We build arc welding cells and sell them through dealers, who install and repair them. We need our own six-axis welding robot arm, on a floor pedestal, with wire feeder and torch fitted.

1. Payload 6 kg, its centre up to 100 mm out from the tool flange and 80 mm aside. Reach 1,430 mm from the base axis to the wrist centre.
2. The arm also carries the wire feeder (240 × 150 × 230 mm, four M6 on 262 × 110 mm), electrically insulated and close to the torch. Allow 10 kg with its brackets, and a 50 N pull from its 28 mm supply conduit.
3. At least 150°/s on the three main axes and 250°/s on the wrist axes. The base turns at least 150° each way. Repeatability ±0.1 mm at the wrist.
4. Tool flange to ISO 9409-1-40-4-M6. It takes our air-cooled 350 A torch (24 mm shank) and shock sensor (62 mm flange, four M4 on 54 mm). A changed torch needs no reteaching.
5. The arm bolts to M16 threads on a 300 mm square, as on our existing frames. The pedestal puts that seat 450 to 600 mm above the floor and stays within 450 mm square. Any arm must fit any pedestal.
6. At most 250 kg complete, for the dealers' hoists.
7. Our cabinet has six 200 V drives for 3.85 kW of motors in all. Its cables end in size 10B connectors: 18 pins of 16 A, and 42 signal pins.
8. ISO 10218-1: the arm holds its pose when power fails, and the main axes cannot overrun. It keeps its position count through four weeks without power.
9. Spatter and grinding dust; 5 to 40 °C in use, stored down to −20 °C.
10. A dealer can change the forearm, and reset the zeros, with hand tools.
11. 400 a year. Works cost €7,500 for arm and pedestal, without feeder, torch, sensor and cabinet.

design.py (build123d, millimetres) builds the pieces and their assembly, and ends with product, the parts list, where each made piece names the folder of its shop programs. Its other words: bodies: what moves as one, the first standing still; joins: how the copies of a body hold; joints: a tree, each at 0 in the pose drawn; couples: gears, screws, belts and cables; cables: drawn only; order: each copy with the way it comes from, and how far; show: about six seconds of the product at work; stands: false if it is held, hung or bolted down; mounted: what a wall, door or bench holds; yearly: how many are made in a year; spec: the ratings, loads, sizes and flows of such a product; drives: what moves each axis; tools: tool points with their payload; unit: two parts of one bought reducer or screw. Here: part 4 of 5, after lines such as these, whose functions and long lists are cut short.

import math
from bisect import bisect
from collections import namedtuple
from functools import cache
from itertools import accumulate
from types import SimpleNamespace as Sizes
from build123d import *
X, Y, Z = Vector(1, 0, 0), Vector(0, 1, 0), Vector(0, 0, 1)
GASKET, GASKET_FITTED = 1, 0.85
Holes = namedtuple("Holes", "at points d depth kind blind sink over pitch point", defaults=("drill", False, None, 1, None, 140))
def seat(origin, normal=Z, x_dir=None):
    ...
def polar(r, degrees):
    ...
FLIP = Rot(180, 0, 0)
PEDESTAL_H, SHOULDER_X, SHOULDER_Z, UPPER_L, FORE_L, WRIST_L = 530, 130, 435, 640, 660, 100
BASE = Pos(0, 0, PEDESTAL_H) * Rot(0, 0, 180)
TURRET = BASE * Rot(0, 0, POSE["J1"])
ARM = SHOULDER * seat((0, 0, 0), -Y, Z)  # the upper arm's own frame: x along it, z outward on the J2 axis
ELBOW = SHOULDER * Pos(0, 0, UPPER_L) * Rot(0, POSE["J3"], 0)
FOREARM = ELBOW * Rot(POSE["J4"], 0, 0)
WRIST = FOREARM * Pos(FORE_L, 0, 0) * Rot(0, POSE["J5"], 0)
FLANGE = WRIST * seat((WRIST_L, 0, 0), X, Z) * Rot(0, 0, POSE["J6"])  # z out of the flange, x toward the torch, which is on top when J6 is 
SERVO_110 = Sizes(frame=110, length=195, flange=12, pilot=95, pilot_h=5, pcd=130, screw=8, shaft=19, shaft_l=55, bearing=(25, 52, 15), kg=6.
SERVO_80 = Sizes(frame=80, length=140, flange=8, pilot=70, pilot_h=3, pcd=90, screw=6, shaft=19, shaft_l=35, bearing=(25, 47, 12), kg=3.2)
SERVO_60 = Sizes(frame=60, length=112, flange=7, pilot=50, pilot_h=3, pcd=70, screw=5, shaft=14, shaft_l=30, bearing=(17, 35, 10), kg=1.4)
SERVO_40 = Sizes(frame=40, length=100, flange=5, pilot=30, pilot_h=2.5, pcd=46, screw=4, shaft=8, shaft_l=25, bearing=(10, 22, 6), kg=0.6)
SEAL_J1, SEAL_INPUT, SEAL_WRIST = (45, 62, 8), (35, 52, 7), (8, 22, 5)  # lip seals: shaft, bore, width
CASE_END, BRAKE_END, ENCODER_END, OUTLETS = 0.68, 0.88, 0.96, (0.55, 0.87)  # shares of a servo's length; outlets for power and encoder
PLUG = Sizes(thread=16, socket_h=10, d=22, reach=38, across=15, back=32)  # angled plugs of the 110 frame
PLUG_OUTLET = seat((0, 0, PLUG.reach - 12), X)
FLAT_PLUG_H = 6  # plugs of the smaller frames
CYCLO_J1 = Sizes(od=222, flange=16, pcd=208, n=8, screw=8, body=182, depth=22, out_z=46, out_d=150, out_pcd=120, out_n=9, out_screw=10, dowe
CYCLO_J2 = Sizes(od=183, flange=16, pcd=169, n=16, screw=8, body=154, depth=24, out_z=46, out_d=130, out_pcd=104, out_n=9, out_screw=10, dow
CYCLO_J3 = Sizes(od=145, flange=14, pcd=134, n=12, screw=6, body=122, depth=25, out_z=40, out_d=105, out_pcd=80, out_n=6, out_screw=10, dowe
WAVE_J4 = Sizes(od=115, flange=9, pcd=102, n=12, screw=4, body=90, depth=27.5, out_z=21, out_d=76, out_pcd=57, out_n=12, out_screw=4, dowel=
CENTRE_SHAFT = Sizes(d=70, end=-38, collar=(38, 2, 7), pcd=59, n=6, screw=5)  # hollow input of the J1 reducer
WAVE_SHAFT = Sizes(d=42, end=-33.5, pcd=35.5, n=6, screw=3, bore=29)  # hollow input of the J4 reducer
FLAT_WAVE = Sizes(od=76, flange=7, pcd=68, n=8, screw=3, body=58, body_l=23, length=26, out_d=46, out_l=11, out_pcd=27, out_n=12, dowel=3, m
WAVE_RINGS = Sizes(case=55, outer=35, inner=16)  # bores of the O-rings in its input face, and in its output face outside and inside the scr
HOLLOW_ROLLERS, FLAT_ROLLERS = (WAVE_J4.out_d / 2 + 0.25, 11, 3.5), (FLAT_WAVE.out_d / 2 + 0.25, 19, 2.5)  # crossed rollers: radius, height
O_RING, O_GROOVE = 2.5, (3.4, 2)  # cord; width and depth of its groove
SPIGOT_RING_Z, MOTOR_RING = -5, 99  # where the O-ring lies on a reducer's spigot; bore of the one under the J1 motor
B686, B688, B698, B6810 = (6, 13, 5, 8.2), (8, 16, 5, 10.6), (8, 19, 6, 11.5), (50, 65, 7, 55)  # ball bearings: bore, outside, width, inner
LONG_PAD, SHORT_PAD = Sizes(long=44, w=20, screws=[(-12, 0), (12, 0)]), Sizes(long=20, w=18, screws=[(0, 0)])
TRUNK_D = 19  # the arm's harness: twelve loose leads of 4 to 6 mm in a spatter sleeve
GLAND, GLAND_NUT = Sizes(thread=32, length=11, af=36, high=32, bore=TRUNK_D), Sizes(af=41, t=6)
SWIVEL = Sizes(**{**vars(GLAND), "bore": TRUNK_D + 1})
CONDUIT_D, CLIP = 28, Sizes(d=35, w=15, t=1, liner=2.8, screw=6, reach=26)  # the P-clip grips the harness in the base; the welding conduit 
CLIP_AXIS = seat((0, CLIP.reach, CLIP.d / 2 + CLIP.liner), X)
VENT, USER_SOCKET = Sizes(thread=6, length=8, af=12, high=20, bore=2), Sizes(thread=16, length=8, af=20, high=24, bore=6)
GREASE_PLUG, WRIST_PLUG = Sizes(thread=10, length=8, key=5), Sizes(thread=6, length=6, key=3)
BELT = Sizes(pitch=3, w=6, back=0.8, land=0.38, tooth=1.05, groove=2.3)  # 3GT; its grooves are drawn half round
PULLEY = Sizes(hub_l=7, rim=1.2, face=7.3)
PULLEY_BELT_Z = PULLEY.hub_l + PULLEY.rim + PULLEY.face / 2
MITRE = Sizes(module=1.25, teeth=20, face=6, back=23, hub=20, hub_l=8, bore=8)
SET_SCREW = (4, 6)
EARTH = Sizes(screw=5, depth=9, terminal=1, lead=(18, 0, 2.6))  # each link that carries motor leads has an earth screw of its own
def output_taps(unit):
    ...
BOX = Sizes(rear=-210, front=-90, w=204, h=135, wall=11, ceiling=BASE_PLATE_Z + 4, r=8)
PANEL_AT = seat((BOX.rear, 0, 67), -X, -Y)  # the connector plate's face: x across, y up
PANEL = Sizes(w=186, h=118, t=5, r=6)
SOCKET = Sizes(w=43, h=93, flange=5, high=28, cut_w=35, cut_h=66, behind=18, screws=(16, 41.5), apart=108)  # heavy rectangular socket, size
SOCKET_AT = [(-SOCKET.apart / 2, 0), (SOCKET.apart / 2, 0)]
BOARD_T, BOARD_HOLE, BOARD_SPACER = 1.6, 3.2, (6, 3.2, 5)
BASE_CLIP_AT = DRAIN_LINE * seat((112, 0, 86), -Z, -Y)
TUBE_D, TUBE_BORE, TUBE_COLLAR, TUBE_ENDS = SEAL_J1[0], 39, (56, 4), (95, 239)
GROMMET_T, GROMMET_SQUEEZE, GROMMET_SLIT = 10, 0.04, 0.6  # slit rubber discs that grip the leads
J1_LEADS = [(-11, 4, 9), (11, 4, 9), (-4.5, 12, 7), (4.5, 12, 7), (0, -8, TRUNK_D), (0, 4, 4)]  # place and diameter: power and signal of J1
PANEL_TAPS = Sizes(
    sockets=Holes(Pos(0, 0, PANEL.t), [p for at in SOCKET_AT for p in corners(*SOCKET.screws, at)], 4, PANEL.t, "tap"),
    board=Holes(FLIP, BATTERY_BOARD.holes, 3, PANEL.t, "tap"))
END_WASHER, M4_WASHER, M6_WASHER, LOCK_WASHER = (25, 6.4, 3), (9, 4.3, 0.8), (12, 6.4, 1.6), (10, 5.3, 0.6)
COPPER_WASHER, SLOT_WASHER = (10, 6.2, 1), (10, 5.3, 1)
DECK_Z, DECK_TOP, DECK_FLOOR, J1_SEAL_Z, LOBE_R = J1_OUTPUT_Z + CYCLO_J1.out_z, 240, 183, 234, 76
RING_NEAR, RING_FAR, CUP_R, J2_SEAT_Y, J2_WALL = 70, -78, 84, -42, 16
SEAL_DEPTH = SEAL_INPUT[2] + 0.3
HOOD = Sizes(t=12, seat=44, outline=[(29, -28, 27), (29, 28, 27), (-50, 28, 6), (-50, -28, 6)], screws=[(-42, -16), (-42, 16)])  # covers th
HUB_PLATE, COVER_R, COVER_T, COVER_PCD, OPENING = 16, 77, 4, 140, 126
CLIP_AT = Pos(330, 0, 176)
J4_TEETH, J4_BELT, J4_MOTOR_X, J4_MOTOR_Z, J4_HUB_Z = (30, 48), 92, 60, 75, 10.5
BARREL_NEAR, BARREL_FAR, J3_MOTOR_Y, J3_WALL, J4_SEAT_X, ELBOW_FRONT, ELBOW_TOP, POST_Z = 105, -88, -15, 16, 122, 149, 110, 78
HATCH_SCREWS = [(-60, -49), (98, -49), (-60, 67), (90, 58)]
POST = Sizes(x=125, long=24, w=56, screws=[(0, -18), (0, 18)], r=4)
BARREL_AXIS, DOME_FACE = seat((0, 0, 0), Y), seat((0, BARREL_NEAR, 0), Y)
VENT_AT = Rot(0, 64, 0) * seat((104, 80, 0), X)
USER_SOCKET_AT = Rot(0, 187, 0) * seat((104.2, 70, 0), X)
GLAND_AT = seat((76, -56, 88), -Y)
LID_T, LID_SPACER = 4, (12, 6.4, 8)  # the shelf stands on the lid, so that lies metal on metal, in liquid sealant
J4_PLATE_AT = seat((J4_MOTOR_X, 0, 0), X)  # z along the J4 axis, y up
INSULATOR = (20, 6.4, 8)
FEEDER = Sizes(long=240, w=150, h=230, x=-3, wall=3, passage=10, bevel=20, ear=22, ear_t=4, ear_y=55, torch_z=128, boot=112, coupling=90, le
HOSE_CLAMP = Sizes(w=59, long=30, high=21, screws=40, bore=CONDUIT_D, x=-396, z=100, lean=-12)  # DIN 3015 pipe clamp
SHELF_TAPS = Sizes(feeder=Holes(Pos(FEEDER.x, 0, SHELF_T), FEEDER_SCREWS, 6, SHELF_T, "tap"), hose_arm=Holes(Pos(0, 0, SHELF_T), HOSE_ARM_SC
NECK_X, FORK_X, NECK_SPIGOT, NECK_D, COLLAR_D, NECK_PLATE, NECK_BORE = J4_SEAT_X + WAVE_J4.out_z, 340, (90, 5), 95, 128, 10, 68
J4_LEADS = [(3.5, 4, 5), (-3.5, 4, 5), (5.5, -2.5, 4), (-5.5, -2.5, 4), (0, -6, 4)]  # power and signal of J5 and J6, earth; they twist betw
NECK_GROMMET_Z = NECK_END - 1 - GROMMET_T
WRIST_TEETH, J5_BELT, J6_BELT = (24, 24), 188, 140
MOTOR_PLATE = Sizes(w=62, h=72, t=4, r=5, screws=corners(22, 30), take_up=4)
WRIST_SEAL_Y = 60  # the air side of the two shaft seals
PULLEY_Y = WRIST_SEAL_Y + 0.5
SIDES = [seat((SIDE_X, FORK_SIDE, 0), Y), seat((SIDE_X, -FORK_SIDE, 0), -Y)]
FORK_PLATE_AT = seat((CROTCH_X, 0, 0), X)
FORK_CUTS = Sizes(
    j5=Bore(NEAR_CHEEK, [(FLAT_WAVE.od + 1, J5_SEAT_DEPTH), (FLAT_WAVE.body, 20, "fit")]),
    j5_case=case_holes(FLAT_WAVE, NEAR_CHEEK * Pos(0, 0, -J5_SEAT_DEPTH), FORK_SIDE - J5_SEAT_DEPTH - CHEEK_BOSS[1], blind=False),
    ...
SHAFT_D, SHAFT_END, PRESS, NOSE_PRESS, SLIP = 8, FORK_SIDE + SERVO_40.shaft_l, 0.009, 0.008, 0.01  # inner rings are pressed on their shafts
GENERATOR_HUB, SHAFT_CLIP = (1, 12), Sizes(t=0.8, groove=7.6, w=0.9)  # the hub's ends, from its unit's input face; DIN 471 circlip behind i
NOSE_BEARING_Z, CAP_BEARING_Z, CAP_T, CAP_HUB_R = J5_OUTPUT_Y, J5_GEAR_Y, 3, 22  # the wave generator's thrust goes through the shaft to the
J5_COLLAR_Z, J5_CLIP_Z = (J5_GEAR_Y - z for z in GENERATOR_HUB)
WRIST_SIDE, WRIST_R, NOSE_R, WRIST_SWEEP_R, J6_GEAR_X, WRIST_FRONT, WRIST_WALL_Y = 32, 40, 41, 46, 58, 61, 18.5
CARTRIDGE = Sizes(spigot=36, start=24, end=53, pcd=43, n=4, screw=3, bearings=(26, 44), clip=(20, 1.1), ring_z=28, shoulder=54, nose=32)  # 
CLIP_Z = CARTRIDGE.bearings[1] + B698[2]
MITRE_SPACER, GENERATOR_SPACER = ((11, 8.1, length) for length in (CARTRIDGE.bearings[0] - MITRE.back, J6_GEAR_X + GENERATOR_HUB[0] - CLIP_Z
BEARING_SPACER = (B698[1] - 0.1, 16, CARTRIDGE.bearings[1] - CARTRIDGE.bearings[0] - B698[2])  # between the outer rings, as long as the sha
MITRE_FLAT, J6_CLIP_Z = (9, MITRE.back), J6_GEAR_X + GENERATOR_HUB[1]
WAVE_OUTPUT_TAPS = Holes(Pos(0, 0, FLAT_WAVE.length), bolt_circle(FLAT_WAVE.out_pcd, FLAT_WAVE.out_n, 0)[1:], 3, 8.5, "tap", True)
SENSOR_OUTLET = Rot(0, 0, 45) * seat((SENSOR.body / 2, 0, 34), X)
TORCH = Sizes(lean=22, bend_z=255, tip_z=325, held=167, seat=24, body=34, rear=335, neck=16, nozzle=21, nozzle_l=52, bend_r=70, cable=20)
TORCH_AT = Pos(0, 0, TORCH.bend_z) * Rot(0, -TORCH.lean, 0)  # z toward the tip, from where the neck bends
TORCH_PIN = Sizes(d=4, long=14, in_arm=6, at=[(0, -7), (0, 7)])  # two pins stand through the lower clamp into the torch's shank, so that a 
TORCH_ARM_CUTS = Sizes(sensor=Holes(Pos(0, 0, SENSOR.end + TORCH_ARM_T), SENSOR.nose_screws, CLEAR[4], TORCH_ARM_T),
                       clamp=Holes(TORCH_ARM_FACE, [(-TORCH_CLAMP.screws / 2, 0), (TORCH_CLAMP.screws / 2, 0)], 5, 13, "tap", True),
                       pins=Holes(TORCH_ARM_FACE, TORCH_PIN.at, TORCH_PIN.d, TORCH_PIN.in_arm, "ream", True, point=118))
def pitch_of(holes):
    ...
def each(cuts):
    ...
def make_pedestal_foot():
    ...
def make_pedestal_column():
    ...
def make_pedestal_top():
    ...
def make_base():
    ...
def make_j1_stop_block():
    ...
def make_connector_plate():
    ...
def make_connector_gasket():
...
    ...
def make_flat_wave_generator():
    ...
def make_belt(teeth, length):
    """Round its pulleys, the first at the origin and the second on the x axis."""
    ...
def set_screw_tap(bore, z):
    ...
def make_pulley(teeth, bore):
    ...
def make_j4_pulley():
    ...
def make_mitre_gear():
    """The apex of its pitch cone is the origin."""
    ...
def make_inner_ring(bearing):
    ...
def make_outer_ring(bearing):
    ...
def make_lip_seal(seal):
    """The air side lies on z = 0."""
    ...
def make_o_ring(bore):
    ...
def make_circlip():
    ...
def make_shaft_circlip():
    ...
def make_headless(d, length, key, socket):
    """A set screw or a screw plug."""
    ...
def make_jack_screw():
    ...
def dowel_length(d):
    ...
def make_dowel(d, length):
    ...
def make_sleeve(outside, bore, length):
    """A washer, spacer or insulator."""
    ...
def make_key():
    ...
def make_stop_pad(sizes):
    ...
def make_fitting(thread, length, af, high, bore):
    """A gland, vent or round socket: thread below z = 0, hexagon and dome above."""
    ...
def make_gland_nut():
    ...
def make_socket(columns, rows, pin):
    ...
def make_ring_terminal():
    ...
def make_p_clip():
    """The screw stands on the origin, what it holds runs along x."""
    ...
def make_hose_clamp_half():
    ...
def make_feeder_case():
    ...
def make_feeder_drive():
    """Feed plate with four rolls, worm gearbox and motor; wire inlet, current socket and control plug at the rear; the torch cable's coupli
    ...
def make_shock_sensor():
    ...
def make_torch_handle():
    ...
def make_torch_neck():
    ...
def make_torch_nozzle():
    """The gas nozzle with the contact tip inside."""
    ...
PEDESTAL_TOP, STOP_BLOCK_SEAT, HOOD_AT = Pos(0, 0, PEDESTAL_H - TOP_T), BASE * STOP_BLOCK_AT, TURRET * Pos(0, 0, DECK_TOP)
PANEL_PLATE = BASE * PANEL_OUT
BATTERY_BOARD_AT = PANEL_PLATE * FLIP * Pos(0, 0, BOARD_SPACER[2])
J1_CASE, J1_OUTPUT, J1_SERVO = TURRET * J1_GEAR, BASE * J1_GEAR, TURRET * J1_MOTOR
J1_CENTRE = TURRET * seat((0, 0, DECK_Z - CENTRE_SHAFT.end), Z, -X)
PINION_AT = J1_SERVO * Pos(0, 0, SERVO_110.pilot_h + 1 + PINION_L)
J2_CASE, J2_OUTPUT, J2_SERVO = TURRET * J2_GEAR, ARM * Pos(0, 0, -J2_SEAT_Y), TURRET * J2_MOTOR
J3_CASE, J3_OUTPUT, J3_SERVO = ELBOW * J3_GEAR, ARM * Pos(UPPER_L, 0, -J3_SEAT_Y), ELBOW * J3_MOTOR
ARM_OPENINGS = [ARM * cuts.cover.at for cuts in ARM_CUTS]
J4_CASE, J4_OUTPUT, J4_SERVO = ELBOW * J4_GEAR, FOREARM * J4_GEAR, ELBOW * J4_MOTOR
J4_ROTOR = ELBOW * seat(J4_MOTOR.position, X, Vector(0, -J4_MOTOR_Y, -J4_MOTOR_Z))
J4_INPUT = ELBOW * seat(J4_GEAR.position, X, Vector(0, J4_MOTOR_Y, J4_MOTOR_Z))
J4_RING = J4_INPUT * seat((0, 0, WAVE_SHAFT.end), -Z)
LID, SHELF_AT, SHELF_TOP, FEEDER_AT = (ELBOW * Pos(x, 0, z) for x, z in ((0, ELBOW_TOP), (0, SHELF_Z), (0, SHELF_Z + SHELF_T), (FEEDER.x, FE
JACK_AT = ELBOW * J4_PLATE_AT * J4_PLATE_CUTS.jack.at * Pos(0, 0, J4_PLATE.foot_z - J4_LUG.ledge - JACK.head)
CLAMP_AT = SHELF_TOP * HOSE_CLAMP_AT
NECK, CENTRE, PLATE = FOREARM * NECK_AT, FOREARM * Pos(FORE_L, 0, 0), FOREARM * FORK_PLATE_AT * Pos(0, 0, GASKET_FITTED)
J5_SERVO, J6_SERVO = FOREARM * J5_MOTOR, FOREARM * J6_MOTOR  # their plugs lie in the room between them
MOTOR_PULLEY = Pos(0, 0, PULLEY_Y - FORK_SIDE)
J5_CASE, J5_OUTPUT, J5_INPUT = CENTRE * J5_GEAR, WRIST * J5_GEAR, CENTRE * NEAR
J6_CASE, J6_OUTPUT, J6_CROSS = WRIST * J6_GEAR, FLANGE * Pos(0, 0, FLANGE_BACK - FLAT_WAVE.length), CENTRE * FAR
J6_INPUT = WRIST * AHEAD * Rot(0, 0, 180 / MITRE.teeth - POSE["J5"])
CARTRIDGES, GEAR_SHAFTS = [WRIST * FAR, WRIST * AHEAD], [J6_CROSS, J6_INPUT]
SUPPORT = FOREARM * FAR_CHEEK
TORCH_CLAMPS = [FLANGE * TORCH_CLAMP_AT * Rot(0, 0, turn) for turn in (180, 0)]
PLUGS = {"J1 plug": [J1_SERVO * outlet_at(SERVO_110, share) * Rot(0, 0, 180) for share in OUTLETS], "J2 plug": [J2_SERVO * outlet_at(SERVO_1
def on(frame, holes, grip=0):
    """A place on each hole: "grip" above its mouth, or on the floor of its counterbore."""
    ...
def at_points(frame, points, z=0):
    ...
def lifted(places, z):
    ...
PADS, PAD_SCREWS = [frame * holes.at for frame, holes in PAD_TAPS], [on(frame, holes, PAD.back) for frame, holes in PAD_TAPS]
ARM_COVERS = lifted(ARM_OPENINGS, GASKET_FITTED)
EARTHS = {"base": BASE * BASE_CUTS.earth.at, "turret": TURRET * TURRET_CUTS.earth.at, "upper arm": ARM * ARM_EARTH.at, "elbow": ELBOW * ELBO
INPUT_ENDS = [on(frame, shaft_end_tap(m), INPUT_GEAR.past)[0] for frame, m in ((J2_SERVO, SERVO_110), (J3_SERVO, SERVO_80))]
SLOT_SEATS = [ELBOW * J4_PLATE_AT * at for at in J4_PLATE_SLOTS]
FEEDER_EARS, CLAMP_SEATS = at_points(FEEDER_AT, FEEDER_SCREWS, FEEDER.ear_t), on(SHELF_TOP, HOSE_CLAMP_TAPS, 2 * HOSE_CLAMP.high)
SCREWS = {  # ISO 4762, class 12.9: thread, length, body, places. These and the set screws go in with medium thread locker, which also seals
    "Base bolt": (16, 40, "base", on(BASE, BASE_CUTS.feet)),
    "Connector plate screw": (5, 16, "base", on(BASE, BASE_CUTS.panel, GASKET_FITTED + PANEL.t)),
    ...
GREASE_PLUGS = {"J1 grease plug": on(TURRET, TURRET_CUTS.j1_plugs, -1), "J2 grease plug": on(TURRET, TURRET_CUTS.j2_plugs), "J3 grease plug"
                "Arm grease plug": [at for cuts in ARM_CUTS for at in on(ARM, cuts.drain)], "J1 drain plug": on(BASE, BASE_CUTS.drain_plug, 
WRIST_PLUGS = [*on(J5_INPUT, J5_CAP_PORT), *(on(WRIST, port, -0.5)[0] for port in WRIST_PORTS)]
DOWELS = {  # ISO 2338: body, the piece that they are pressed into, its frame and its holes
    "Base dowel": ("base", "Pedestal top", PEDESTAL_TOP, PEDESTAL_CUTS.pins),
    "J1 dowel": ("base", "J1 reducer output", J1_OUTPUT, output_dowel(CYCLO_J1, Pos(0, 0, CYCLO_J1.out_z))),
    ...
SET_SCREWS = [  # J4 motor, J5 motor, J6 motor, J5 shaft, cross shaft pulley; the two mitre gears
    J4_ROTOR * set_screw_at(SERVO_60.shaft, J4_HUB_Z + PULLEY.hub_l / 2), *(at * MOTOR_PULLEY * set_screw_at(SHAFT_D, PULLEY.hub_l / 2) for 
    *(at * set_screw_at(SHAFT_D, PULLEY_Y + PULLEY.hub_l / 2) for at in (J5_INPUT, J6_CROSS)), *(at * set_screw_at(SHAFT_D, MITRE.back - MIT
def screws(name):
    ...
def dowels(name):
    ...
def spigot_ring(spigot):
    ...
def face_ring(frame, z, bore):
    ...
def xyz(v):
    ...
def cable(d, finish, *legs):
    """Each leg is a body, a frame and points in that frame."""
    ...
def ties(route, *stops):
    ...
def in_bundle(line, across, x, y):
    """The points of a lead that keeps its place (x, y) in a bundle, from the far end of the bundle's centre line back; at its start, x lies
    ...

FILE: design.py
# From the J1 tube the bundle coils once round the base to its clip, and goes on, with slack, to the rear box. The coil's points are radius, degrees and height.
COIL = [(0, 0, 110), (0, 0, 88), (12, 225, 54), (42, 200, 31), (76, 165, 24), (97, 125, 24), (103, 85, 26), (103, 45, 32), (100, 5, 44), (92, -35, 59)]
BASE_LOOP = [*((*polar(r, angle), z) for r, angle, z in COIL), *((BASE_CLIP_AT * CLIP_AXIS * Pos(0, 0, z)).position for z in (-10, 10)), (-44, -88, 56), (-86, -64, 36), (-114, -26, 26), (-136, -4, 30)]
J3_LOOP = Sizes(r=80, out=250)  # the trunk's bend starts this far out on the J3 axis; lying free, it stays over 3.5 diameters
# From the J4 tube the wrist's leads lie loose round the J3 motor, under and behind it, up to the elbow's gland
ELBOW_LOOP = [(90, 0, 0), (72, 0, 0), (58, 0, -7), (53, 2, -24), (48, 6, -52), (20, 10, -72), (-25, 12, -72), (-66, 10, -45), (-82, 2, 0), (-72, -11, 44), (-46, -25, 71), (-10, -31, 90), (30, -32, 92)]


def up_j1(k, *from_rear):
    """From the base's rear through the clip, round the coil, up the tube and through the hood's grommet."""
    x, y, _ = J1_LEADS[k]
    return ("base", BASE, *from_rear, *in_bundle(BASE_LOOP, X, x, y)), ("turret", TURRET, (x, y, DECK_TOP - 10), (x, y, DECK_TOP + HOOD.t + 6))


def over_j3():
    """From the swivel on the J3 axis in a half circle, then in an S back into line with the elbow's gland."""
    r, way = J3_LOOP.r, Vector(GLAND_AT.position.X, 0, GLAND_AT.position.Z)
    back = math.degrees(math.acos(way.length / (2 * r)))
    line = [*(polar(r, angle) for angle in (150, 120, 90, 60, 30, 0, -back)), (way.length - r, polar(2 * r, -back)[1])]
    return [tuple(way.normalized() * (r + across) - Y * (J3_LOOP.out + out)) for across, out in line]


def to_earth(body):
    return body, EARTHS[body], (EARTH.lead[0] + 6, *EARTH.lead[1:]), EARTH.lead


def into(plug):
    return "turret", plug * PLUG_OUTLET, (0, 0, PLUG.back + 14), (0, 0, PLUG.back)


def at_outlet(body, frame, motor, k):
    side, high = -motor.frame / 6, motor.frame / 12 + FLAT_PLUG_H / 2
    return body, frame * outlet_at(motor, OUTLETS[k]), (side - 6, 0, high), (side, 0, high)


def down_j4(k):
    y, z, _ = J4_LEADS[k]
    return ("elbow", ELBOW, TRUNK_END, FAN, *in_bundle(ELBOW_LOOP, Y, y, z)), ("forearm", FOREARM, (300, y, z), (NECK_X + NECK_GROMMET_Z, y, z), (346, y, z))


RUBBER, SIGNAL, GREEN, TIE_D = "black rubber", "dark grey rubber", "green rubber", 3.6
PINS = BOX.rear + SOCKET.behind - GASKET_FITTED - PANEL.t
BREAK_OUT, ARM_BREAK_OUT, TRUNK_END, FAN = (-166, 0, 46), (36, 0, 122), (76, -43, 88), (64, -31, 89)  # where leads leave the trunk's sleeve
TORCH_CABLE = cable(TORCH.cable, RUBBER, ("elbow", FEEDER_AT, (FEEDER.long / 2 + FEEDER.boot + FEEDER.coupling, 0, FEEDER.torch_z), (365, -3, FEEDER.torch_z + 4)),
                    ("forearm", FOREARM, (469, -40, 298), (570, -128, 326), (620, -200, 310), (655, -236, 250)), ("flange", FLANGE * TORCH_AT, (0, 0, -548), (0, 0, -440), (0, 0, -TORCH.rear)))
CONDUIT = cable(CONDUIT_D, RUBBER, ("elbow", CLAMP_AT, (24, 0, HOSE_CLAMP.high), (-30, 0, HOSE_CLAMP.high)), ("elbow", ELBOW, (-483, -2, 195), (-515, -12, 120), (-498, -40, 32), (-432, -90, -50), (-344, -150, -95), (-257, -205, -103)),
                ("upper arm", ARM, (535, 140, 275), (510, 60, 290), (440, 30, 235)), ("upper arm", ARM * CLIP_AT * CLIP_AXIS, (0, 0, 30), (0, 0, 0), (0, 0, -30)),
                ("turret", TURRET, (222, -226, 585), (226, -240, 438), (229, -250, 320), (231, -255, 260)), ("base", Pos(), (-298, 175, 660), (-243, 205, 535), (-130, 280, 410), (-30, 330, 230), (10, 400, 55), (30, 530, CONDUIT_D / 2)))
cables = [
    cable(9, RUBBER, *up_j1(0, (PINS, 46, 50), (-172, 36, 46)), ("turret", TURRET, (-22, -10, 310), (-44, -60, 350), (-85, -108, 352), (-145, -122, 335)), into(PLUGS["J1 plug"][0])),
    cable(9, RUBBER, *up_j1(1, (PINS, 58, 42), (-170, 42, 32)), ("turret", TURRET, (6, 12, 330), (-6, 40, 395), (-30, 85, 395), (-20, 108, 360), (30, 108, 352)), into(PLUGS["J2 plug"][0])),
    cable(7, SIGNAL, *up_j1(2, (PINS, -58, 42), (-182, -42, 36), (-166, -10, 30)), ("turret", TURRET, (-12, 4, 325), (-34, -58, 388), (-90, -92, 409), (-155, -92, 410)), into(PLUGS["J1 plug"][1])),
    cable(7, SIGNAL, *up_j1(3, (PINS, -46, 50), (-180, -38, 44), (-164, -12, 34)), ("turret", TURRET, (-4, 30, 320), (-26, 90, 340), (-30, 145, 340), (10, 172, 350)), into(PLUGS["J2 plug"][1])),
    cable(TRUNK_D, RUBBER, *up_j1(4, BREAK_OUT), ("turret", TURRET, (0, -34, 308), (-8, -120, 326), (-12, -245, 325), (40, -330, 360)),
          ("upper arm", ARM, (-18, 22, 320), (0, 0, 250), (0, 0, 205), (0, 0, 165), (0, 0, 153), (10, 0, 132), ARM_BREAK_OUT, (135, -5, 126), (350, -2, 134), (540, 3, 132), (604, 0, 131), (630, 0, 142), *((UPPER_L, 0, z) for z in (163, 175, 210, J3_LOOP.out))),
          ("elbow", ELBOW, *over_j3(), (76, -86, 88), TRUNK_END)),
    # in the base: the trunk's power and signal leads to their sockets, and the battery board's six pairs to the encoders' leads
    cable(13, RUBBER, ("base", BASE, (PINS, 54, 74), (-180, 46, 70), (-174, 20, 58), BREAK_OUT)),
    cable(11, SIGNAL, ("base", BASE, (PINS, -54, 74), (-180, -46, 70), (-174, -20, 58), BREAK_OUT)),
    cable(4, SIGNAL, ("base", BASE, (PINS, -54, 92), (-184, -46, 93), (-180, -18, 95), (-196, 3, 95))),
    cable(4, SIGNAL, ("base", BASE, (PINS, -46, 38), (-187, -38, 34), (-184, -14, 36), (-196, 3, 39))),
    # earth wires to base, turret, upper arm, elbow and fork
    cable(4, GREEN, ("base", BASE, (PINS, 62, 90), (-170, 62, 86), (-135, 62, 76), (-95, 74, 68), (-45, 98, 66), (-22, 72, 74), (-34, 42, 88)), to_earth("base")),
    cable(4, GREEN, *up_j1(5, (PINS, 62, 90), (-174, 58, 84), (-158, 36, 54)), ("turret", TURRET, (-6, 4, 285), (-28, -8, 292), (-42, -44, 280), (-62, -66, 250)), to_earth("turret")),
    cable(4, GREEN, ("upper arm", ARM, ARM_BREAK_OUT, (14, 18, 122), (-11, 31, 119), (-26, 31, 110)), to_earth("upper arm")),
    cable(4, GREEN, ("elbow", ELBOW, TRUNK_END, FAN, (40, -38, 84), (5, -38, 83), (-42, -36, 70), (-72, -26, 36), (-82, -16, -8), (-62, -8, -40), (-36, -8, -49)), to_earth("elbow")),
    cable(4, GREEN, *down_j4(4), ("forearm", FOREARM, (368, 0, -14), (392, 3, -29), (436, 10, -30), (451, 24, -22), (452, 44, -11)), to_earth("forearm")),

    # in the elbow and the fork: power and signal of J3 and J4, the user socket, power and signal of J5 and J6
    cable(6, RUBBER, ("elbow", ELBOW, TRUNK_END, FAN, (35, -22, 80), (0, -21, 76), (-36, -20, 62), (-62, 0, 50), (-64, 36, 44), (-53, 58, 32)), at_outlet("elbow", J3_SERVO, SERVO_80, 0)),
    cable(4, SIGNAL, ("elbow", ELBOW, TRUNK_END, FAN, (35, -28, 78), (0, -27, 75), (-38, -25, 63), (-70, 2, 50), (-68, 60, 44), (-54, 100, 32)), at_outlet("elbow", J3_SERVO, SERVO_80, 1)),
    cable(5, RUBBER, ("elbow", ELBOW, TRUNK_END, FAN, (36, -18, 101), (10, -13, 103)), at_outlet("elbow", J4_SERVO, SERVO_60, 0)),
    cable(4, SIGNAL, ("elbow", ELBOW, TRUNK_END, FAN, (36, -24, 102), (0, -19, 105), (-26, -14, 103)), at_outlet("elbow", J4_SERVO, SERVO_60, 1)),
    cable(4, SIGNAL, ("elbow", ELBOW, TRUNK_END, FAN, (35, -33, 78), (0, -33, 76), (-40, -31, 65), (-76, 4, 48), (-78, 40, 22), (-82, 62, 11), (-95, 70, 11.7))),
    cable(5, RUBBER, *down_j4(1), ("forearm", FOREARM, (368, -3, 16), (392, -3, 30), (422, -3, 30), (437, -3, 23)), at_outlet("forearm", J5_SERVO, SERVO_40, 0)),
    cable(4, SIGNAL, *down_j4(3), ("forearm", FOREARM, (368, -10, 10), (392, -16, 27), (422, -28, 28), (437, -34, 22)), at_outlet("forearm", J5_SERVO, SERVO_40, 1)),
    cable(5, RUBBER, *down_j4(0), ("forearm", FOREARM, (368, 3, 16), (392, 3, 30), (440, 3, 31), (456, 3, 23)), at_outlet("forearm", J6_SERVO, SERVO_40, 0)),
    cable(4, SIGNAL, *down_j4(2), ("forearm", FOREARM, (368, 10, 10), (392, 16, 27), (440, 28, 29), (456, 34, 22)), at_outlet("forearm", J6_SERVO, SERVO_40, 1)),
    # torch cable, and the shock sensor's lead beside it
    TORCH_CABLE, *ties(TORCH_CABLE, 4, -2),
    cable(5, RUBBER, ("elbow", ELBOW, (FEEDER.x + FEEDER.long / 2, 25, 186), (146, 25, 190), (192, 25, 191), (222, 27, 170), (208, 30, 146), (172, 32, 160), (172, 32, 188), (228, 28, 186), (258, 24, 217), (262, 20, 256), (298, 12, 284), (351, 2, 287)),
          ("forearm", FOREARM, (469, -30, 307), (570, -118, 335), (628, -192, 316), (668, -232, 252)), ("flange", FLANGE * TORCH_AT, (0, 13, -538), (0, 13, -420), (0, 17, -330), (-8, 26, -250)),
          ("flange", FLANGE * SENSOR_OUTLET, (0, -4, 36), (0, 0, 10))),
    # wire liner, current cable and control lead, from the feeder into the conduit at the clamp; then the conduit
    *(cable(d, RUBBER, ("elbow", FEEDER_AT, (-FEEDER.long / 2 - length, 0, z), (-FEEDER.long / 2 - length - 20, 0, z + rise / 5), (-250, 0, z + rise)), ("elbow", CLAMP_AT, (60, y, HOSE_CLAMP.high), (20, y, HOSE_CLAMP.high)))
      for d, y, rise, z, (_, length) in zip((11, 10, 14), (7, 0, -6), (-2, 4, 22), FEEDER.leads, FEEDER.fittings)),
    CONDUIT, *ties(CONDUIT, 5, -9, -8),
    # gas hose, from the feeder's nipple along the back of the clamp, to which it is tied, and on to the wall
    cable(10, "#2f86b8 rubber", ("elbow", FEEDER_AT, *((-FEEDER.long / 2 - FEEDER.gas[2] - run, *FEEDER.gas[:2]) for run in (0, 100))), ("elbow", CLAMP_AT, *((x, 0, 2 * HOSE_CLAMP.high + 6) for x in (30, -30))), ("elbow", Pos(), (5, 12, 1940), (69, 45, 1870)),
          ("base", Pos(), (195, 90, 1730), (329, 90, 1564), (447, 90, 1424), (564, 90, 1328), (681, 90, 1254), (768, 90, 1214))),
    # the shock sensor's lead, from the feeder to the user socket
    cable(5, RUBBER, ("elbow", ELBOW, (FEEDER.x - FEEDER.long / 2, 50, 184), (-159, 50, 187), (-186, 52, 170), (-174, 66, 146), (-160, 84, 130), (-142, 80, 100), (-146, 74, 62), (-152, 70, 30)), ("elbow", ELBOW * USER_SOCKET_AT, (0, 0, USER_SOCKET.high))),
]


if __name__ == "__main__":
    spacer, plug, gland = make_sleeve(*BOARD_SPACER), make_headless(GREASE_PLUG.thread, GREASE_PLUG.length, GREASE_PLUG.key, 4), make_fitting(**vars(GLAND))
    long_pad, short_pad, arm_cover, side_gasket, side_cover, motor_plate = make_stop_pad(LONG_PAD), make_stop_pad(SHORT_PAD), make_arm_cover(), make_side_gasket(), make_side_cover(), make_wrist_motor_plate()
    arm_gasket, torch_clamp, wrist_pulley = make_arm_gasket(), make_torch_clamp(), make_pulley(WRIST_TEETH[0], SHAFT_D)
    assembly = Compound(children=[
        Pos() * make_pedestal_foot(),  # Pedestal foot-1
        Pos() * make_pedestal_column(),  # Pedestal column-1
        PEDESTAL_TOP * make_pedestal_top(),  # Pedestal top-1
        *dowels("Base dowel"),  # Base dowel
        BASE * make_base(),  # Base-1
        BASE * make_j1_cable_tube(),  # J1 cable tube-1
        BASE * Pos(0, 0, TUBE_ENDS[0]) * make_j1_tube_bush(),  # J1 tube bush-1
        BASE * BASE_CLIP_AT * make_p_clip(),  # Harness clip-1
        *[at * plug for at in GREASE_PLUGS["J1 drain plug"]],  # J1 drain plug
        STOP_BLOCK_SEAT * make_j1_stop_block(),  # J1 stop block-1
        BASE * PANEL_AT * make_connector_gasket(),  # Connector gasket-1
        PANEL_PLATE * make_connector_plate(),  # Connector plate-1
        PANEL_PLATE * Pos(*SOCKET_AT[0], PANEL.t) * make_socket(3, 6, 2.5),  # Power socket-1
        PANEL_PLATE * Pos(*SOCKET_AT[1], PANEL.t) * make_socket(6, 7, 1.6),  # Signal socket-1
        BATTERY_BOARD_AT * make_battery_board(),  # Battery board-1
        *[at * spacer for at in on(PANEL_PLATE, PANEL_TAPS.board)],  # Board spacer
        *[at * make_ring_terminal() for at in EARTHS.values()],  # Earth terminal
        *[at * make_sleeve(*LOCK_WASHER) for at in lifted(EARTHS.values(), EARTH.terminal)],  # Earth washer
        *[at * long_pad for at in PADS[:4]],  # Stop pad
        *[at * short_pad for at in PADS[4:]],  # Elbow stop pad

        TURRET * make_turret(),  # Turret-1
        HOOD_AT * make_j1_cable_hood(),  # J1 cable hood-1
        HOOD_AT * Pos(0, 0, HOOD.t - GROMMET_T) * make_j1_grommet(),  # J1 grommet-1
        J1_CASE * make_cycloidal_case(CYCLO_J1),  # J1 reducer case-1
        J1_CASE * make_cycloidal_bearings(CYCLO_J1),  # J1 reducer bearing-1
        J1_OUTPUT * make_cycloidal_output(CYCLO_J1),  # J1 reducer output-1
        J1_CASE * Pos(0, 0, SPIGOT_RING_Z) * make_o_ring(spigot_ring(CYCLO_J1.body)),  # J1 spigot O-ring-1
        face_ring(J1_OUTPUT, CYCLO_J1.out_z, CYCLO_J1.face_ring),  # J1 face O-ring-1
        *dowels("J1 dowel"),  # J1 dowel
        J1_CASE * make_centre_shaft(),  # J1 reducer input-1
        TURRET * seat((0, 0, J1_SEAL_Z), -Z) * make_lip_seal(SEAL_J1),  # J1 lip seal-1
        J1_CENTRE * make_j1_centre_gear(),  # J1 centre gear-1
        J1_SERVO * make_servo_case(SERVO_110),  # J1 motor case-1
        J1_SERVO * make_servo_cap(SERVO_110),  # J1 motor cap-1
        J1_SERVO * make_servo_stator(SERVO_110),  # J1 motor stator-1
        J1_SERVO * make_servo_bearings(SERVO_110),  # J1 motor bearings-1
        J1_SERVO * make_servo_brake(SERVO_110),  # J1 motor brake-1
        J1_SERVO * make_servo_encoder(SERVO_110),  # J1 motor encoder-1
        J1_SERVO * make_servo_rotor(SERVO_110),  # J1 motor rotor-1
        J1_SERVO * Pos(0, 0, -O_GROOVE[1] / 2) * make_o_ring(MOTOR_RING),  # J1 motor O-ring-1
        PINION_AT * FLIP * make_j1_pinion(),  # J1 pinion-1
        PINION_AT * make_sleeve(*END_WASHER),  # Pinion washer-1
        *[at * make_motor_plug() for at in PLUGS["J1 plug"]],  # J1 plug
        *[at * plug for at in GREASE_PLUGS["J1 grease plug"]],  # J1 grease plug
        *[frame * key_at(m) * make_key() for frame, m in ((J1_SERVO, SERVO_110), (J2_SERVO, SERVO_110), (J3_SERVO, SERVO_80))],  # Key

        J2_CASE * make_cycloidal_case(CYCLO_J2),  # J2 reducer case-1
        J2_CASE * make_cycloidal_bearings(CYCLO_J2),  # J2 reducer bearing-1
        J2_OUTPUT * make_cycloidal_output(CYCLO_J2),  # J2 reducer output-1
        J2_CASE * Pos(0, 0, SPIGOT_RING_Z) * make_o_ring(spigot_ring(CYCLO_J2.body)),  # J2 spigot O-ring-1
        face_ring(J2_OUTPUT, CYCLO_J2.out_z, CYCLO_J2.face_ring),  # J2 face O-ring-1
        *dowels("J2 dowel"),  # J2 dowel
        J2_SERVO * make_input_gear(SERVO_110),  # J2 reducer input-1
        *[at * make_sleeve(*COPPER_WASHER) for at in INPUT_ENDS],  # Input washer
        *[at * Pos(0, 0, wall - SEAL_DEPTH) * make_lip_seal(SEAL_INPUT) for at, wall in ((J2_SERVO, J2_WALL), (J3_SERVO, J3_WALL))],  # Input lip seal
        J2_SERVO * make_servo_case(SERVO_110),  # J2 motor case-1
        J2_SERVO * make_servo_cap(SERVO_110),  # J2 motor cap-1
        J2_SERVO * make_servo_stator(SERVO_110),  # J2 motor stator-1
        J2_SERVO * make_servo_bearings(SERVO_110),  # J2 motor bearings-1
        J2_SERVO * make_servo_brake(SERVO_110),  # J2 motor brake-1
        J2_SERVO * make_servo_encoder(SERVO_110),  # J2 motor encoder-1
        J2_SERVO * make_servo_rotor(SERVO_110),  # J2 motor rotor-1
        *[at * make_motor_plug() for at in PLUGS["J2 plug"]],  # J2 plug
        *[at * plug for at in GREASE_PLUGS["J2 grease plug"]],  # J2 grease plug

        ARM * make_upper_arm(),  # Upper arm-1
        *[at * plug for at in GREASE_PLUGS["Arm grease plug"]],  # Arm grease plug
        *[at * arm_gasket for at in ARM_OPENINGS],  # Arm gasket
        *[at * arm_cover for at in ARM_COVERS],  # Arm cover
        *[at * gland for at in (ARM_COVERS[0] * Pos(0, 0, COVER_T), ELBOW * GLAND_AT)],  # Cable gland
        ARM_COVERS[1] * Pos(0, 0, COVER_T) * make_fitting(**vars(SWIVEL)),  # Swivel gland-1
        *[at * make_gland_nut() for at in ARM_COVERS],  # Gland nut
        ARM * CLIP_AT * make_p_clip(),  # Conduit clip-1

        ELBOW * make_elbow_housing(),  # Elbow housing-1
        J3_CASE * make_cycloidal_case(CYCLO_J3),  # J3 reducer case-1
        J3_CASE * make_cycloidal_bearings(CYCLO_J3),  # J3 reducer bearing-1
        J3_OUTPUT * make_cycloidal_output(CYCLO_J3),  # J3 reducer output-1
        J3_CASE * Pos(0, 0, SPIGOT_RING_Z) * make_o_ring(spigot_ring(CYCLO_J3.body)),  # J3 spigot O-ring-1
        face_ring(J3_OUTPUT, CYCLO_J3.out_z, CYCLO_J3.face_ring),  # J3 face O-ring-1
        *dowels("J3 dowel"),  # J3 dowel
        J3_SERVO * make_input_gear(SERVO_80),  # J3 reducer input-1
        J3_SERVO * make_servo_case(SERVO_80),  # J3 motor case-1
        J3_SERVO * make_servo_cap(SERVO_80),  # J3 motor cap-1
        J3_SERVO * make_servo_stator(SERVO_80),  # J3 motor stator-1
        J3_SERVO * make_servo_bearings(SERVO_80),  # J3 motor bearings-1
        J3_SERVO * make_servo_brake(SERVO_80),  # J3 motor brake-1
        J3_SERVO * make_servo_encoder(SERVO_80),  # J3 motor encoder-1
        J3_SERVO * make_flat_plugs(SERVO_80),  # J3 motor plugs-1
        J3_SERVO * make_servo_rotor(SERVO_80),  # J3 motor rotor-1
        *[at * plug for at in GREASE_PLUGS["J3 grease plug"]],  # J3 grease plug
        ELBOW * DOME_FACE * make_dome_gasket(),  # Dome gasket-1
        ELBOW * DOME_FACE * Pos(0, 0, GASKET_FITTED) * make_dome(),  # Dome-1
        ELBOW * VENT_AT * make_fitting(**vars(VENT)),  # Vent plug-1
        ELBOW * USER_SOCKET_AT * make_fitting(**vars(USER_SOCKET)),  # User socket-1

        J4_CASE * make_hollow_wave_housing(),  # J4 reducer case-1
        J4_CASE * make_crossed_rollers(*HOLLOW_ROLLERS),  # J4 reducer bearing-1
        J4_OUTPUT * make_hollow_wave_output(),  # J4 reducer output-1
        J4_INPUT * make_hollow_wave_generator(),  # J4 reducer input-1
        *dowels("J4 dowel"),  # J4 dowel
        J4_RING * make_j4_pulley(),  # J4 pulley-1
        LID * make_elbow_lid(),  # Elbow lid-1
        ELBOW * J4_PLATE_AT * make_j4_motor_plate(),  # J4 motor plate-1
        *[at * make_sleeve(*SLOT_WASHER) for at in SLOT_SEATS],  # Slot washer
        J4_SERVO * make_servo_case(SERVO_60),  # J4 motor case-1
        J4_SERVO * make_servo_cap(SERVO_60),  # J4 motor cap-1
        J4_SERVO * make_servo_stator(SERVO_60),  # J4 motor stator-1
        J4_SERVO * make_servo_bearings(SERVO_60),  # J4 motor bearings-1
        J4_SERVO * make_servo_brake(SERVO_60),  # J4 motor brake-1
        J4_SERVO * make_servo_encoder(SERVO_60),  # J4 motor encoder-1
        J4_SERVO * make_flat_plugs(SERVO_60),  # J4 motor plugs-1
        J4_ROTOR * make_servo_rotor(SERVO_60),  # J4 motor rotor-1
        J4_ROTOR * Pos(0, 0, J4_HUB_Z) * make_pulley(J4_TEETH[0], SERVO_60.shaft),  # J4 motor pulley-1
        J4_ROTOR * Pos(0, 0, J4_HUB_Z + PULLEY_BELT_Z) * make_belt(J4_TEETH, J4_BELT),  # J4 belt-1
        JACK_AT * make_jack_screw(),  # Jack screw-1

        NECK * make_j4_flange(),  # J4 flange-1
        *dowels("Neck dowel"),  # Neck dowel
        *dowels("Fork dowel"),  # Fork dowel
        NECK * make_forearm_neck(),  # Forearm neck-1
        NECK * make_j4_cable_tube(),  # J4 cable tube-1
        NECK * Pos(0, 0, NECK_GROMMET_Z) * make_neck_grommet(),  # Neck grommet-1
        FOREARM * make_fork(),  # Fork-1
        FOREARM * FORK_PLATE_AT * make_fork_gasket(),  # Fork gasket-1
        PLATE * make_fork_plate(),  # Fork plate-1
        *[FOREARM * at * side_gasket for at in SIDES],  # Side gasket
        *[FOREARM * at * Pos(0, 0, GASKET_FITTED) * side_cover for at in SIDES],  # Side cover
        *[at * motor_plate for at in (J5_SERVO, J6_SERVO)],  # Wrist motor plate
        *[at * make_sleeve(*M4_WASHER) for holes in (FORK_CUTS.j5_plate, FORK_CUTS.j6_plate) for at in on(FOREARM, holes, MOTOR_PLATE.t)],  # Motor plate washer
        J5_SERVO * make_servo_case(SERVO_40),  # J5 motor case-1
        J5_SERVO * make_servo_cap(SERVO_40),  # J5 motor cap-1
        J5_SERVO * make_servo_stator(SERVO_40),  # J5 motor stator-1
        J5_SERVO * make_servo_bearings(SERVO_40),  # J5 motor bearings-1
        J5_SERVO * make_servo_brake(SERVO_40),  # J5 motor brake-1
        J5_SERVO * make_servo_encoder(SERVO_40),  # J5 motor encoder-1
        J5_SERVO * make_flat_plugs(SERVO_40),  # J5 motor plugs-1
        J5_SERVO * make_servo_rotor(SERVO_40),  # J5 motor rotor-1
        J6_SERVO * make_servo_case(SERVO_40),  # J6 motor case-1
        J6_SERVO * make_servo_cap(SERVO_40),  # J6 motor cap-1
        J6_SERVO * make_servo_stator(SERVO_40),  # J6 motor stator-1
        J6_SERVO * make_servo_bearings(SERVO_40),  # J6 motor bearings-1
        J6_SERVO * make_servo_brake(SERVO_40),  # J6 motor brake-1
        J6_SERVO * make_servo_encoder(SERVO_40),  # J6 motor encoder-1
        J6_SERVO * make_flat_plugs(SERVO_40),  # J6 motor plugs-1
        J6_SERVO * make_servo_rotor(SERVO_40),  # J6 motor rotor-1
        *[at * wrist_pulley for at in [J5_SERVO * MOTOR_PULLEY, J6_SERVO * MOTOR_PULLEY, *lifted((J5_INPUT, J6_CROSS), PULLEY_Y)]],  # Wrist pulley
        *[at * make_headless(*SET_SCREW, 2, 2.3) for at in SET_SCREWS],  # Set screw
        J5_SERVO * MOTOR_PULLEY * Pos(0, 0, PULLEY_BELT_Z) * make_belt(WRIST_TEETH, J5_BELT),  # J5 belt-1
        J6_SERVO * MOTOR_PULLEY * Pos(0, 0, PULLEY_BELT_Z) * Rot(0, 0, 180) * make_belt(WRIST_TEETH, J6_BELT),  # J6 belt-1

        J5_CASE * make_flat_wave_housing(),  # J5 reducer case-1
        J5_CASE * make_crossed_rollers(*FLAT_ROLLERS),  # J5 reducer bearing-1
        J5_OUTPUT * make_flat_wave_output(),  # J5 reducer output-1
        J5_CASE * make_flat_wave_generator(),  # J5 reducer input-1
        J5_INPUT * make_j5_shaft(),  # J5 shaft-1
        J5_INPUT * make_j5_cap(),  # J5 cap-1
        *dowels("J5 dowel"),  # J5 dowel
        *[face_ring(at * FLIP, 0, WAVE_RINGS.case) for at in (J5_CASE, J6_CASE)],  # Wave case O-ring
        face_ring(J5_OUTPUT, FLAT_WAVE.length, WAVE_RINGS.outer),  # J5 face O-ring-1
        *[at * seat((0, 0, WRIST_SEAL_Y), -Z) * make_lip_seal(SEAL_WRIST) for at in (J5_INPUT, J6_CROSS)],  # Wrist lip seal
        *[at * make_headless(*each(WRIST_PLUG), 3) for at in WRIST_PLUGS],  # Wrist grease plug
        *[at * make_shaft_circlip() for at in (J5_INPUT * Pos(0, 0, J5_CLIP_Z - SHAFT_CLIP.t), J6_INPUT * Pos(0, 0, J6_CLIP_Z))],  # Shaft circlip
        J5_INPUT * Pos(0, 0, NOSE_BEARING_Z) * make_inner_ring(B686),  # Nose bearing inner-1
        J5_INPUT * Pos(0, 0, NOSE_BEARING_Z) * make_outer_ring(B686),  # Nose bearing outer-1
        J5_INPUT * Pos(0, 0, CAP_BEARING_Z) * make_inner_ring(B688),  # Cap bearing inner-1
        J5_INPUT * Pos(0, 0, CAP_BEARING_Z) * make_outer_ring(B688),  # Cap bearing outer-1
        SUPPORT * Pos(0, 0, -B6810[2]) * make_inner_ring(B6810),  # Support bearing inner-1
        SUPPORT * Pos(0, 0, -B6810[2]) * make_outer_ring(B6810),  # Support bearing outer-1
        SUPPORT * make_bearing_retainer(),  # Bearing retainer-1

        WRIST * make_wrist_housing(),  # Wrist housing-1
        CARTRIDGES[0] * make_cross_cartridge(),  # Cross cartridge-1
        CARTRIDGES[0] * Pos(0, 0, CARTRIDGE.ring_z) * make_o_ring(spigot_ring(CARTRIDGE.spigot)),  # Cartridge O-ring-1
        J6_CROSS * make_cross_shaft(),  # Cross shaft-1
        CARTRIDGES[1] * make_gear_cartridge(),  # Gear cartridge-1
        J6_INPUT * make_gear_shaft(),  # Gear shaft-1
        *[at * make_sleeve(*MITRE_SPACER) for at in lifted(GEAR_SHAFTS, MITRE.back)],  # Mitre spacer
        J6_INPUT * Pos(0, 0, CLIP_Z) * make_sleeve(*GENERATOR_SPACER),  # Generator spacer-1
        *[at * make_mitre_gear() for at in GEAR_SHAFTS],  # Mitre gear
        *[at * Pos(0, 0, z) * make_inner_ring(B698) for at in GEAR_SHAFTS for z in CARTRIDGE.bearings],  # Gear bearing inner
        *[at * Pos(0, 0, z) * make_outer_ring(B698) for at in CARTRIDGES for z in CARTRIDGE.bearings],  # Gear bearing outer
        *[at * make_sleeve(*BEARING_SPACER) for at in lifted(CARTRIDGES, CARTRIDGE.bearings[0] + B698[2])],  # Bearing spacer
        *[at * Pos(0, 0, CLIP_Z) * make_circlip() for at in CARTRIDGES],  # Circlip
        J6_CASE * make_flat_wave_housing(),  # J6 reducer case-1
        J6_CASE * make_crossed_rollers(*FLAT_ROLLERS),  # J6 reducer bearing-1
        J6_OUTPUT * make_flat_wave_output(),  # J6 reducer output-1
        J6_INPUT * Pos(0, 0, J6_GEAR_X) * make_flat_wave_generator(),  # J6 reducer input-1
        J6_CASE * make_nose_ring(),  # Nose ring-1
        *dowels("J6 dowel"),  # J6 dowel
        face_ring(J6_OUTPUT, FLAT_WAVE.length, WAVE_RINGS.inner),  # J6 face O-ring-1
        FLANGE * make_tool_flange(),  # Tool flange-1

        *dowels("Tool dowel"),  # Tool dowel
        FLANGE * make_sensor_adapter(),  # Sensor adapter-1
        FLANGE * make_shock_sensor(),  # Shock sensor-1
        FLANGE * make_torch_arm(),  # Torch arm-1
        *dowels("Sensor dowel"),  # Sensor dowel
        *[at * make_dowel(TORCH_PIN.d, TORCH_PIN.long) for at in on(FLANGE, TORCH_ARM_CUTS.pins, -TORCH_PIN.in_arm)],  # Torch pin
        *[at * torch_clamp for at in TORCH_CLAMPS],  # Torch clamp
        FLANGE * make_torch_handle(),  # Torch handle-1
        FLANGE * make_torch_neck(),  # Torch neck-1
        FLANGE * make_torch_nozzle(),  # Torch nozzle-1
        ELBOW * Pos(POST.x, 0, POST_Z) * make_feeder_post(),  # Feeder post-1
        *[at * make_sleeve(*LID_SPACER) for at in at_points(LID, HATCH_SCREWS, LID_T)],  # Shelf spacer
        SHELF_AT * make_feeder_shelf(),  # Feeder shelf-1
        *[at * make_sleeve(*INSULATOR) for at in on(SHELF_AT, SHELF_TAPS.feeder)],  # Insulator
        FEEDER_AT * make_feeder_case(),  # Feeder case-1
        FEEDER_AT * make_feeder_drive(),  # Feeder drive-1
        SHELF_TOP * make_hose_arm(),  # Hose arm-1
        *[at * make_hose_clamp_half() for at in (CLAMP_AT, CLAMP_AT * Pos(0, 0, 2 * HOSE_CLAMP.high) * FLIP)],  # Hose clamp half
        *[at * make_sleeve(*M6_WASHER) for at in [*FEEDER_EARS, *CLAMP_SEATS]],  # Plain washer

        *screws("Base bolt"),  # Base bolt
        *screws("Connector plate screw"),  # Connector plate screw
        *screws("Socket screw"),  # Socket screw
        *screws("Battery board screw"),  # Battery board screw
        *screws("Base earth screw"),  # Base earth screw
        *screws("Turret earth screw"),  # Turret earth screw
        *screws("Upper arm earth screw"),  # Upper arm earth screw
        *screws("Elbow earth screw"),  # Elbow earth screw
        *screws("Forearm earth screw"),  # Forearm earth screw
        *screws("Base clip screw"),  # Base clip screw
        *screws("Stop block screw"),  # Stop block screw
        *screws("Base pad screw"),  # Base pad screw
        *screws("J1 output screw"),  # J1 output screw
        *screws("J1 case screw"),  # J1 case screw
        *screws("Hood screw"),  # Hood screw
        *screws("Centre gear screw"),  # Centre gear screw
        *screws("Pinion screw"),  # Pinion screw
        *screws("J1 motor screw"),  # J1 motor screw
        *screws("J2 case screw"),  # J2 case screw
        *screws("J2 motor screw"),  # J2 motor screw
        *screws("J2 input screw"),  # J2 input screw
        *screws("J2 output screw"),  # J2 output screw
        *screws("J3 output screw"),  # J3 output screw
        *screws("Arm pad screw"),  # Arm pad screw

        *screws("Arm cover screw"),  # Arm cover screw
        *screws("Clip screw"),  # Clip screw
        *screws("J3 case screw"),  # J3 case screw
        *screws("J3 motor screw"),  # J3 motor screw
        *screws("J3 input screw"),  # J3 input screw
        *screws("Dome screw"),  # Dome screw
        *screws("J4 case screw"),  # J4 case screw
        *screws("J4 pulley screw"),  # J4 pulley screw
        *screws("J4 motor screw"),  # J4 motor screw
        *screws("J4 plate screw"),  # J4 plate screw
        *screws("Lid screw"),  # Lid screw
        *screws("Shelf screw"),  # Shelf screw
        *screws("Post screw"),  # Post screw
        *screws("Feeder screw"),  # Feeder screw
        *screws("Hose arm screw"),  # Hose arm screw
        *screws("Hose clamp screw"),  # Hose clamp screw
        *screws("J4 output screw"),  # J4 output screw
        *screws("Neck screw"),  # Neck screw
        *screws("Tube screw"),  # Tube screw
        *screws("Fork screw"),  # Fork screw
        *screws("J5 case screw"),  # J5 case screw
        *screws("Retainer screw"),  # Retainer screw
        *screws("J5 motor screw"),  # J5 motor screw
        *screws("J6 motor screw"),  # J6 motor screw
        *screws("J5 plate screw"),  # J5 plate screw
        *screws("J6 plate screw"),  # J6 plate screw
        *screws("Fork plate screw"),  # Fork plate screw
        *screws("Near cover screw"),  # Near cover screw
        *screws("Far cover screw"),  # Far cover screw
        *screws("J5 output screw"),  # J5 output screw
        *screws("Cross cartridge screw"),  # Cross cartridge screw
        *screws("Front cartridge screw"),  # Front cartridge screw
        *screws("Nose ring screw"),  # Nose ring screw
        *screws("Flange screw"),  # Flange screw
        *screws("Adapter screw"),  # Adapter screw
        *screws("Sensor screw"),  # Sensor screw
        *screws("Torch arm screw"),  # Torch arm screw
        *screws("Torch clamp screw"),  # Torch clamp screw
    ])


# ======== The product

ORANGE, CREAM, BLACK = "#ee7424 paint", "#dcd8cc paint", "#1c1c1e paint"
ALU, CAST_ALU, MILD = "aluminium 6061-T6", "aluminium A356", "mild steel S235"
MADE = {
    "Pedestal foot": (MILD, CREAM), "Pedestal column": (MILD, CREAM), "Pedestal top": (MILD, CREAM), "Base": ("cast iron", ORANGE), "Connector plate": (MILD, BLACK), "Connector gasket": ("rubber NBR", "black rubber"),
    "Battery board": ("FR4", "green board"), "J1 stop block": ("steel C45", "zinc steel"), "J1 cable tube": ("steel C45", "ground steel"), "Turret": ("ductile iron", ORANGE),
    "J1 pinion": ("case-hardening steel 16MnCr5", "steel"), "J1 centre gear": ("case-hardening steel 16MnCr5", "steel"), "Upper arm": ("ductile iron", ORANGE), "Arm cover": (ALU, ORANGE),
    "Elbow housing": (CAST_ALU, ORANGE), "Dome": (CAST_ALU, ORANGE), "Dome gasket": ("rubber NBR", "black rubber"), "Elbow lid": (ALU, ORANGE), "J4 motor plate": (ALU, "aluminium"), "J4 flange": (ALU, ORANGE),
    "Forearm neck": (CAST_ALU, ORANGE), "J4 cable tube": ("acetal (POM)", "white plastic"), "Fork": (CAST_ALU, ORANGE), "Fork plate": (ALU, ORANGE), "Side cover": (CAST_ALU, ORANGE), "Side gasket": ("rubber NBR", "black rubber"),
    "Wrist motor plate": (MILD, "zinc steel"), "J5 shaft": ("steel C45", "steel"), "J5 cap": (ALU, "aluminium"), "Bearing retainer": (MILD, "zinc steel"), "Wrist housing": (CAST_ALU, ORANGE),
    "Gear cartridge": (ALU, "aluminium"), "Gear shaft": ("steel C45", "steel"), "Nose ring": (ALU, ORANGE), "Tool flange": ("steel C45", "nickel"), "Sensor adapter": (ALU, "aluminium"),
    "Torch arm": (ALU, "aluminium"), "Torch clamp": (ALU, "aluminium"), "Feeder post": (ALU, "aluminium"), "Feeder shelf": (ALU, "aluminium"), "Hose arm": (MILD, BLACK),
    "J1 tube bush": ("acetal (POM)", "white plastic"), "J1 cable hood": (ALU, ORANGE), "Cross cartridge": (ALU, "aluminium"), "Cross shaft": ("steel C45", "steel"),
    **dict.fromkeys(("J1 grommet", "Neck grommet", "Arm gasket", "Fork gasket"), ("rubber NBR", "black rubber"))}
SERVOS = {"J1": (SERVO_110, "1.2 kW, 4 N m", 10), "J2": (SERVO_110, "1.5 kW, 5 N m", 10), "J3": (SERVO_80, "750 W, 2.4 N m", 3.2), "J4": (SERVO_60, "200 W, 0.64 N m", 1.3),
          "J5": (SERVO_40, "100 W, 0.32 N m", 0.32), "J6": (SERVO_40, "100 W, 0.32 N m", 0.32)}  # sizes, rating, N m of the brake
SERVO_PARTS = {"case": ("aluminium", "aluminium", 0.15), "cap": ("aluminium", BLACK, 0.1), "stator": ("electrical steel", "copper", 0.36), "bearings": ("bearing steel", "steel", 0.03),
               "brake": ("steel", "dark grey paint", 0.1), "encoder": ("plastic", "green plastic", 0.02), "rotor": ("steel", "steel", 0.24)}  # material, finish, share of the mass
REDUCERS = {  # grams of case, bearing, output and input; tapped holes of output and input
    "J1": ("hollow cycloidal reducer, 490 N m, 32.54 to 1", (4900, 450, 7300, 730), output_taps(CYCLO_J1), input_taps(CENTRE_SHAFT, 11)),
    "J2": ("cycloidal reducer, 600 N m, 121 to 1", (3000, 240, 5700, 270), output_taps(CYCLO_J2), None),
    "J3": ("cycloidal reducer, 167 N m, 121 to 1", (1500, 190, 2900, 220), output_taps(CYCLO_J3), None),
    "J4": ("hollow strain wave reducer, sealed and greased for life, size 25, 39 N m, 50 to 1", (950, 40, 450, 300), output_taps(WAVE_J4), input_taps(WAVE_SHAFT, 8)),
    "J5": ("flat strain wave reducer, size 17, 15 N m, 80 to 1", (280, 14, 130, 70), WAVE_OUTPUT_TAPS, None),
    "J6": ("flat strain wave reducer, size 17, 11 N m, 50 to 1", (280, 14, 130, 70), WAVE_OUTPUT_TAPS, None)}
CYCLOIDALS = {"J1": CYCLO_J1, "J2": CYCLO_J2, "J3": CYCLO_J3}


def axis_of(frame, way=1):
    return xyz(frame.z_axis.direction * way)


def threads(*patterns, male=False):
    return [{"male": male, "d": h.d, "pitch": pitch_of(h), "from": xyz(at), "to": xyz(at * Pos(0, 0, -h.depth))} for h in patterns if h for at in on(Pos(), h)]


def bought(name, material, finish, grams, tapped=None, **more):
    return {"bought": name, "material": material, "finish": finish, "grams": round(grams, 1), **({"threads": tapped} if tapped else {}), **more}


def stud(d, length, pitch, at=Pos()):
    return threads(Holes(at, [(0, 0)], d, length, pitch=pitch), male=True)


def servo_pieces(joint):
    m, rating, brake = SERVOS[joint]
    sockets = [stud(PLUG.thread, PLUG.socket_h - 3, 1, outlet_at(m, share) * Pos(0, 0, PLUG.socket_h)) if m is SERVO_110 else None for share in OUTLETS]
    tapped = {"case": sockets[0], "cap": sockets[1], "rotor": threads(shaft_end_tap(m)) if m.shaft == SERVO_110.shaft else None}
    name = f"AC servo motor {rating}, {m.frame} frame, 200 V, shaft {m.shaft} x {m.shaft_l} with oil seal, 24 V brake of {brake} N m and 17-bit multi-turn bus encoder"
    parts = {f"{joint} motor {part}": bought(name, material, BLACK if (joint, part) == ("J1", "case") else finish, 1000 * m.kg * share, tapped.get(part)) for part, (material, finish, share) in SERVO_PARTS.items()}
    return parts if m is SERVO_110 else {**parts, f"{joint} motor plugs": bought(name, "nylon", "black plastic", m.frame / 10)}


def reducer_pieces(joint):
    name, grams, output, shaft = REDUCERS[joint]
    parts = zip(("case", "bearing", "output", "input"), ("blackened steel", "bright steel", "ground steel", "steel"), grams, (None, None, output, shaft))
    return {f"{joint} reducer {part}": bought(name, "steel", finish, g, threads(holes)) for part, finish, g, holes in parts}


def o_ring(bore):
    return {"bought": f"ORING {bore:g}x{O_RING}"}


def belt(teeth):
    return bought(f"timing belt 3GT, {BELT.w} wide, endless, {teeth * BELT.pitch} long, {teeth} teeth", "rubber", "black rubber", teeth / 25, flexible=True)


def pulley(teeth, bore, grams):
    return bought(f"timing pulley 3GT, {teeth} teeth, {BELT.w} mm belt, bore {bore}", "aluminium", "aluminium", grams, threads(set_screw_tap(bore, PULLEY.hub_l / 2)))


def fitting(name, material, finish, grams, sizes, pitch):
    return bought(name, material, finish, grams, stud(sizes.thread, sizes.length, pitch))


FEEDER_NAME, TORCH_NAME, SUPPORT_NAME = "robot wire feeder 24 V 80 W, four rolls, with gas valve", "air-cooled robot MIG torch 350 A, 22 degrees, insulated neck", "sealed ball bearing 6810, 50 x 65 x 7"
pieces = {
    **{name: {"folder": name.lower().replace(" ", "_"), "material": material, "finish": finish} for name, (material, finish) in MADE.items()},
    **{name: {"bought": f"ISO4762 M{d}x{length}", "finish": ORANGE if name == "Neck screw" else "blackened steel"} for name, (d, length, *_) in SCREWS.items()},
    **{name: piece for joint in SERVOS for name, piece in {**servo_pieces(joint), **reducer_pieces(joint)}.items()},
    **{f"{joint} spigot O-ring": o_ring(spigot_ring(unit.body)) for joint, unit in CYCLOIDALS.items()},
    **{f"{joint} face O-ring": o_ring(unit.face_ring) for joint, unit in CYCLOIDALS.items()},
    **{name: {"bought": f"ISO2338 {holes.d}x{dowel_length(holes.d)}"} for name, (*_, holes) in DOWELS.items()},
    **{f"{name} bearing {ring}": {"bought": f"BEARING {number}"} for name, number in (("Nose", 686), ("Cap", 688), ("Gear", 698)) for ring in ("inner", "outer")},
    **{f"Support bearing {ring}": bought(SUPPORT_NAME, "bearing steel", "ground steel", 25) for ring in ("inner", "outer")},
    **{name: bought("screw plug M10 x 1, hexagon socket, with sealant", "steel", "blackened steel", 4, stud(GREASE_PLUG.thread, GREASE_PLUG.length, 1)) for name in GREASE_PLUGS},
    **{name: bought("angled servo plug M16, keyed, 20 A", "zinc", "nickel", 60, threads(Holes(seat((0, 0, 3), -Z), [(0, 0)], PLUG.thread, PLUG.socket_h - 2, pitch=1))) for name in PLUGS},
    "J1 motor O-ring": o_ring(MOTOR_RING), "Wave case O-ring": o_ring(WAVE_RINGS.case), "J5 face O-ring": o_ring(WAVE_RINGS.outer), "J6 face O-ring": o_ring(WAVE_RINGS.inner), "Cartridge O-ring": o_ring(spigot_ring(CARTRIDGE.spigot)),
    "Wrist lip seal": bought("rotary shaft seal 8 x 22 x 5, type A, nbr", "rubber", "black rubber", 3),
    "Wrist grease plug": {"bought": f"ISO4026 M{WRIST_PLUG.thread}x{WRIST_PLUG.length}", "finish": "blackened steel"},
    "Shaft circlip": bought("circlip DIN 471 for an 8 mm shaft", "spring steel", "blackened spring steel", 0.2),
    "Mitre spacer": bought("ground spacer ring 8 x 11 x 3", "steel", "ground steel", 1),
    "Bearing spacer": bought("ground spacer ring 16 x 19 x 12", "steel", "ground steel", 7.5),
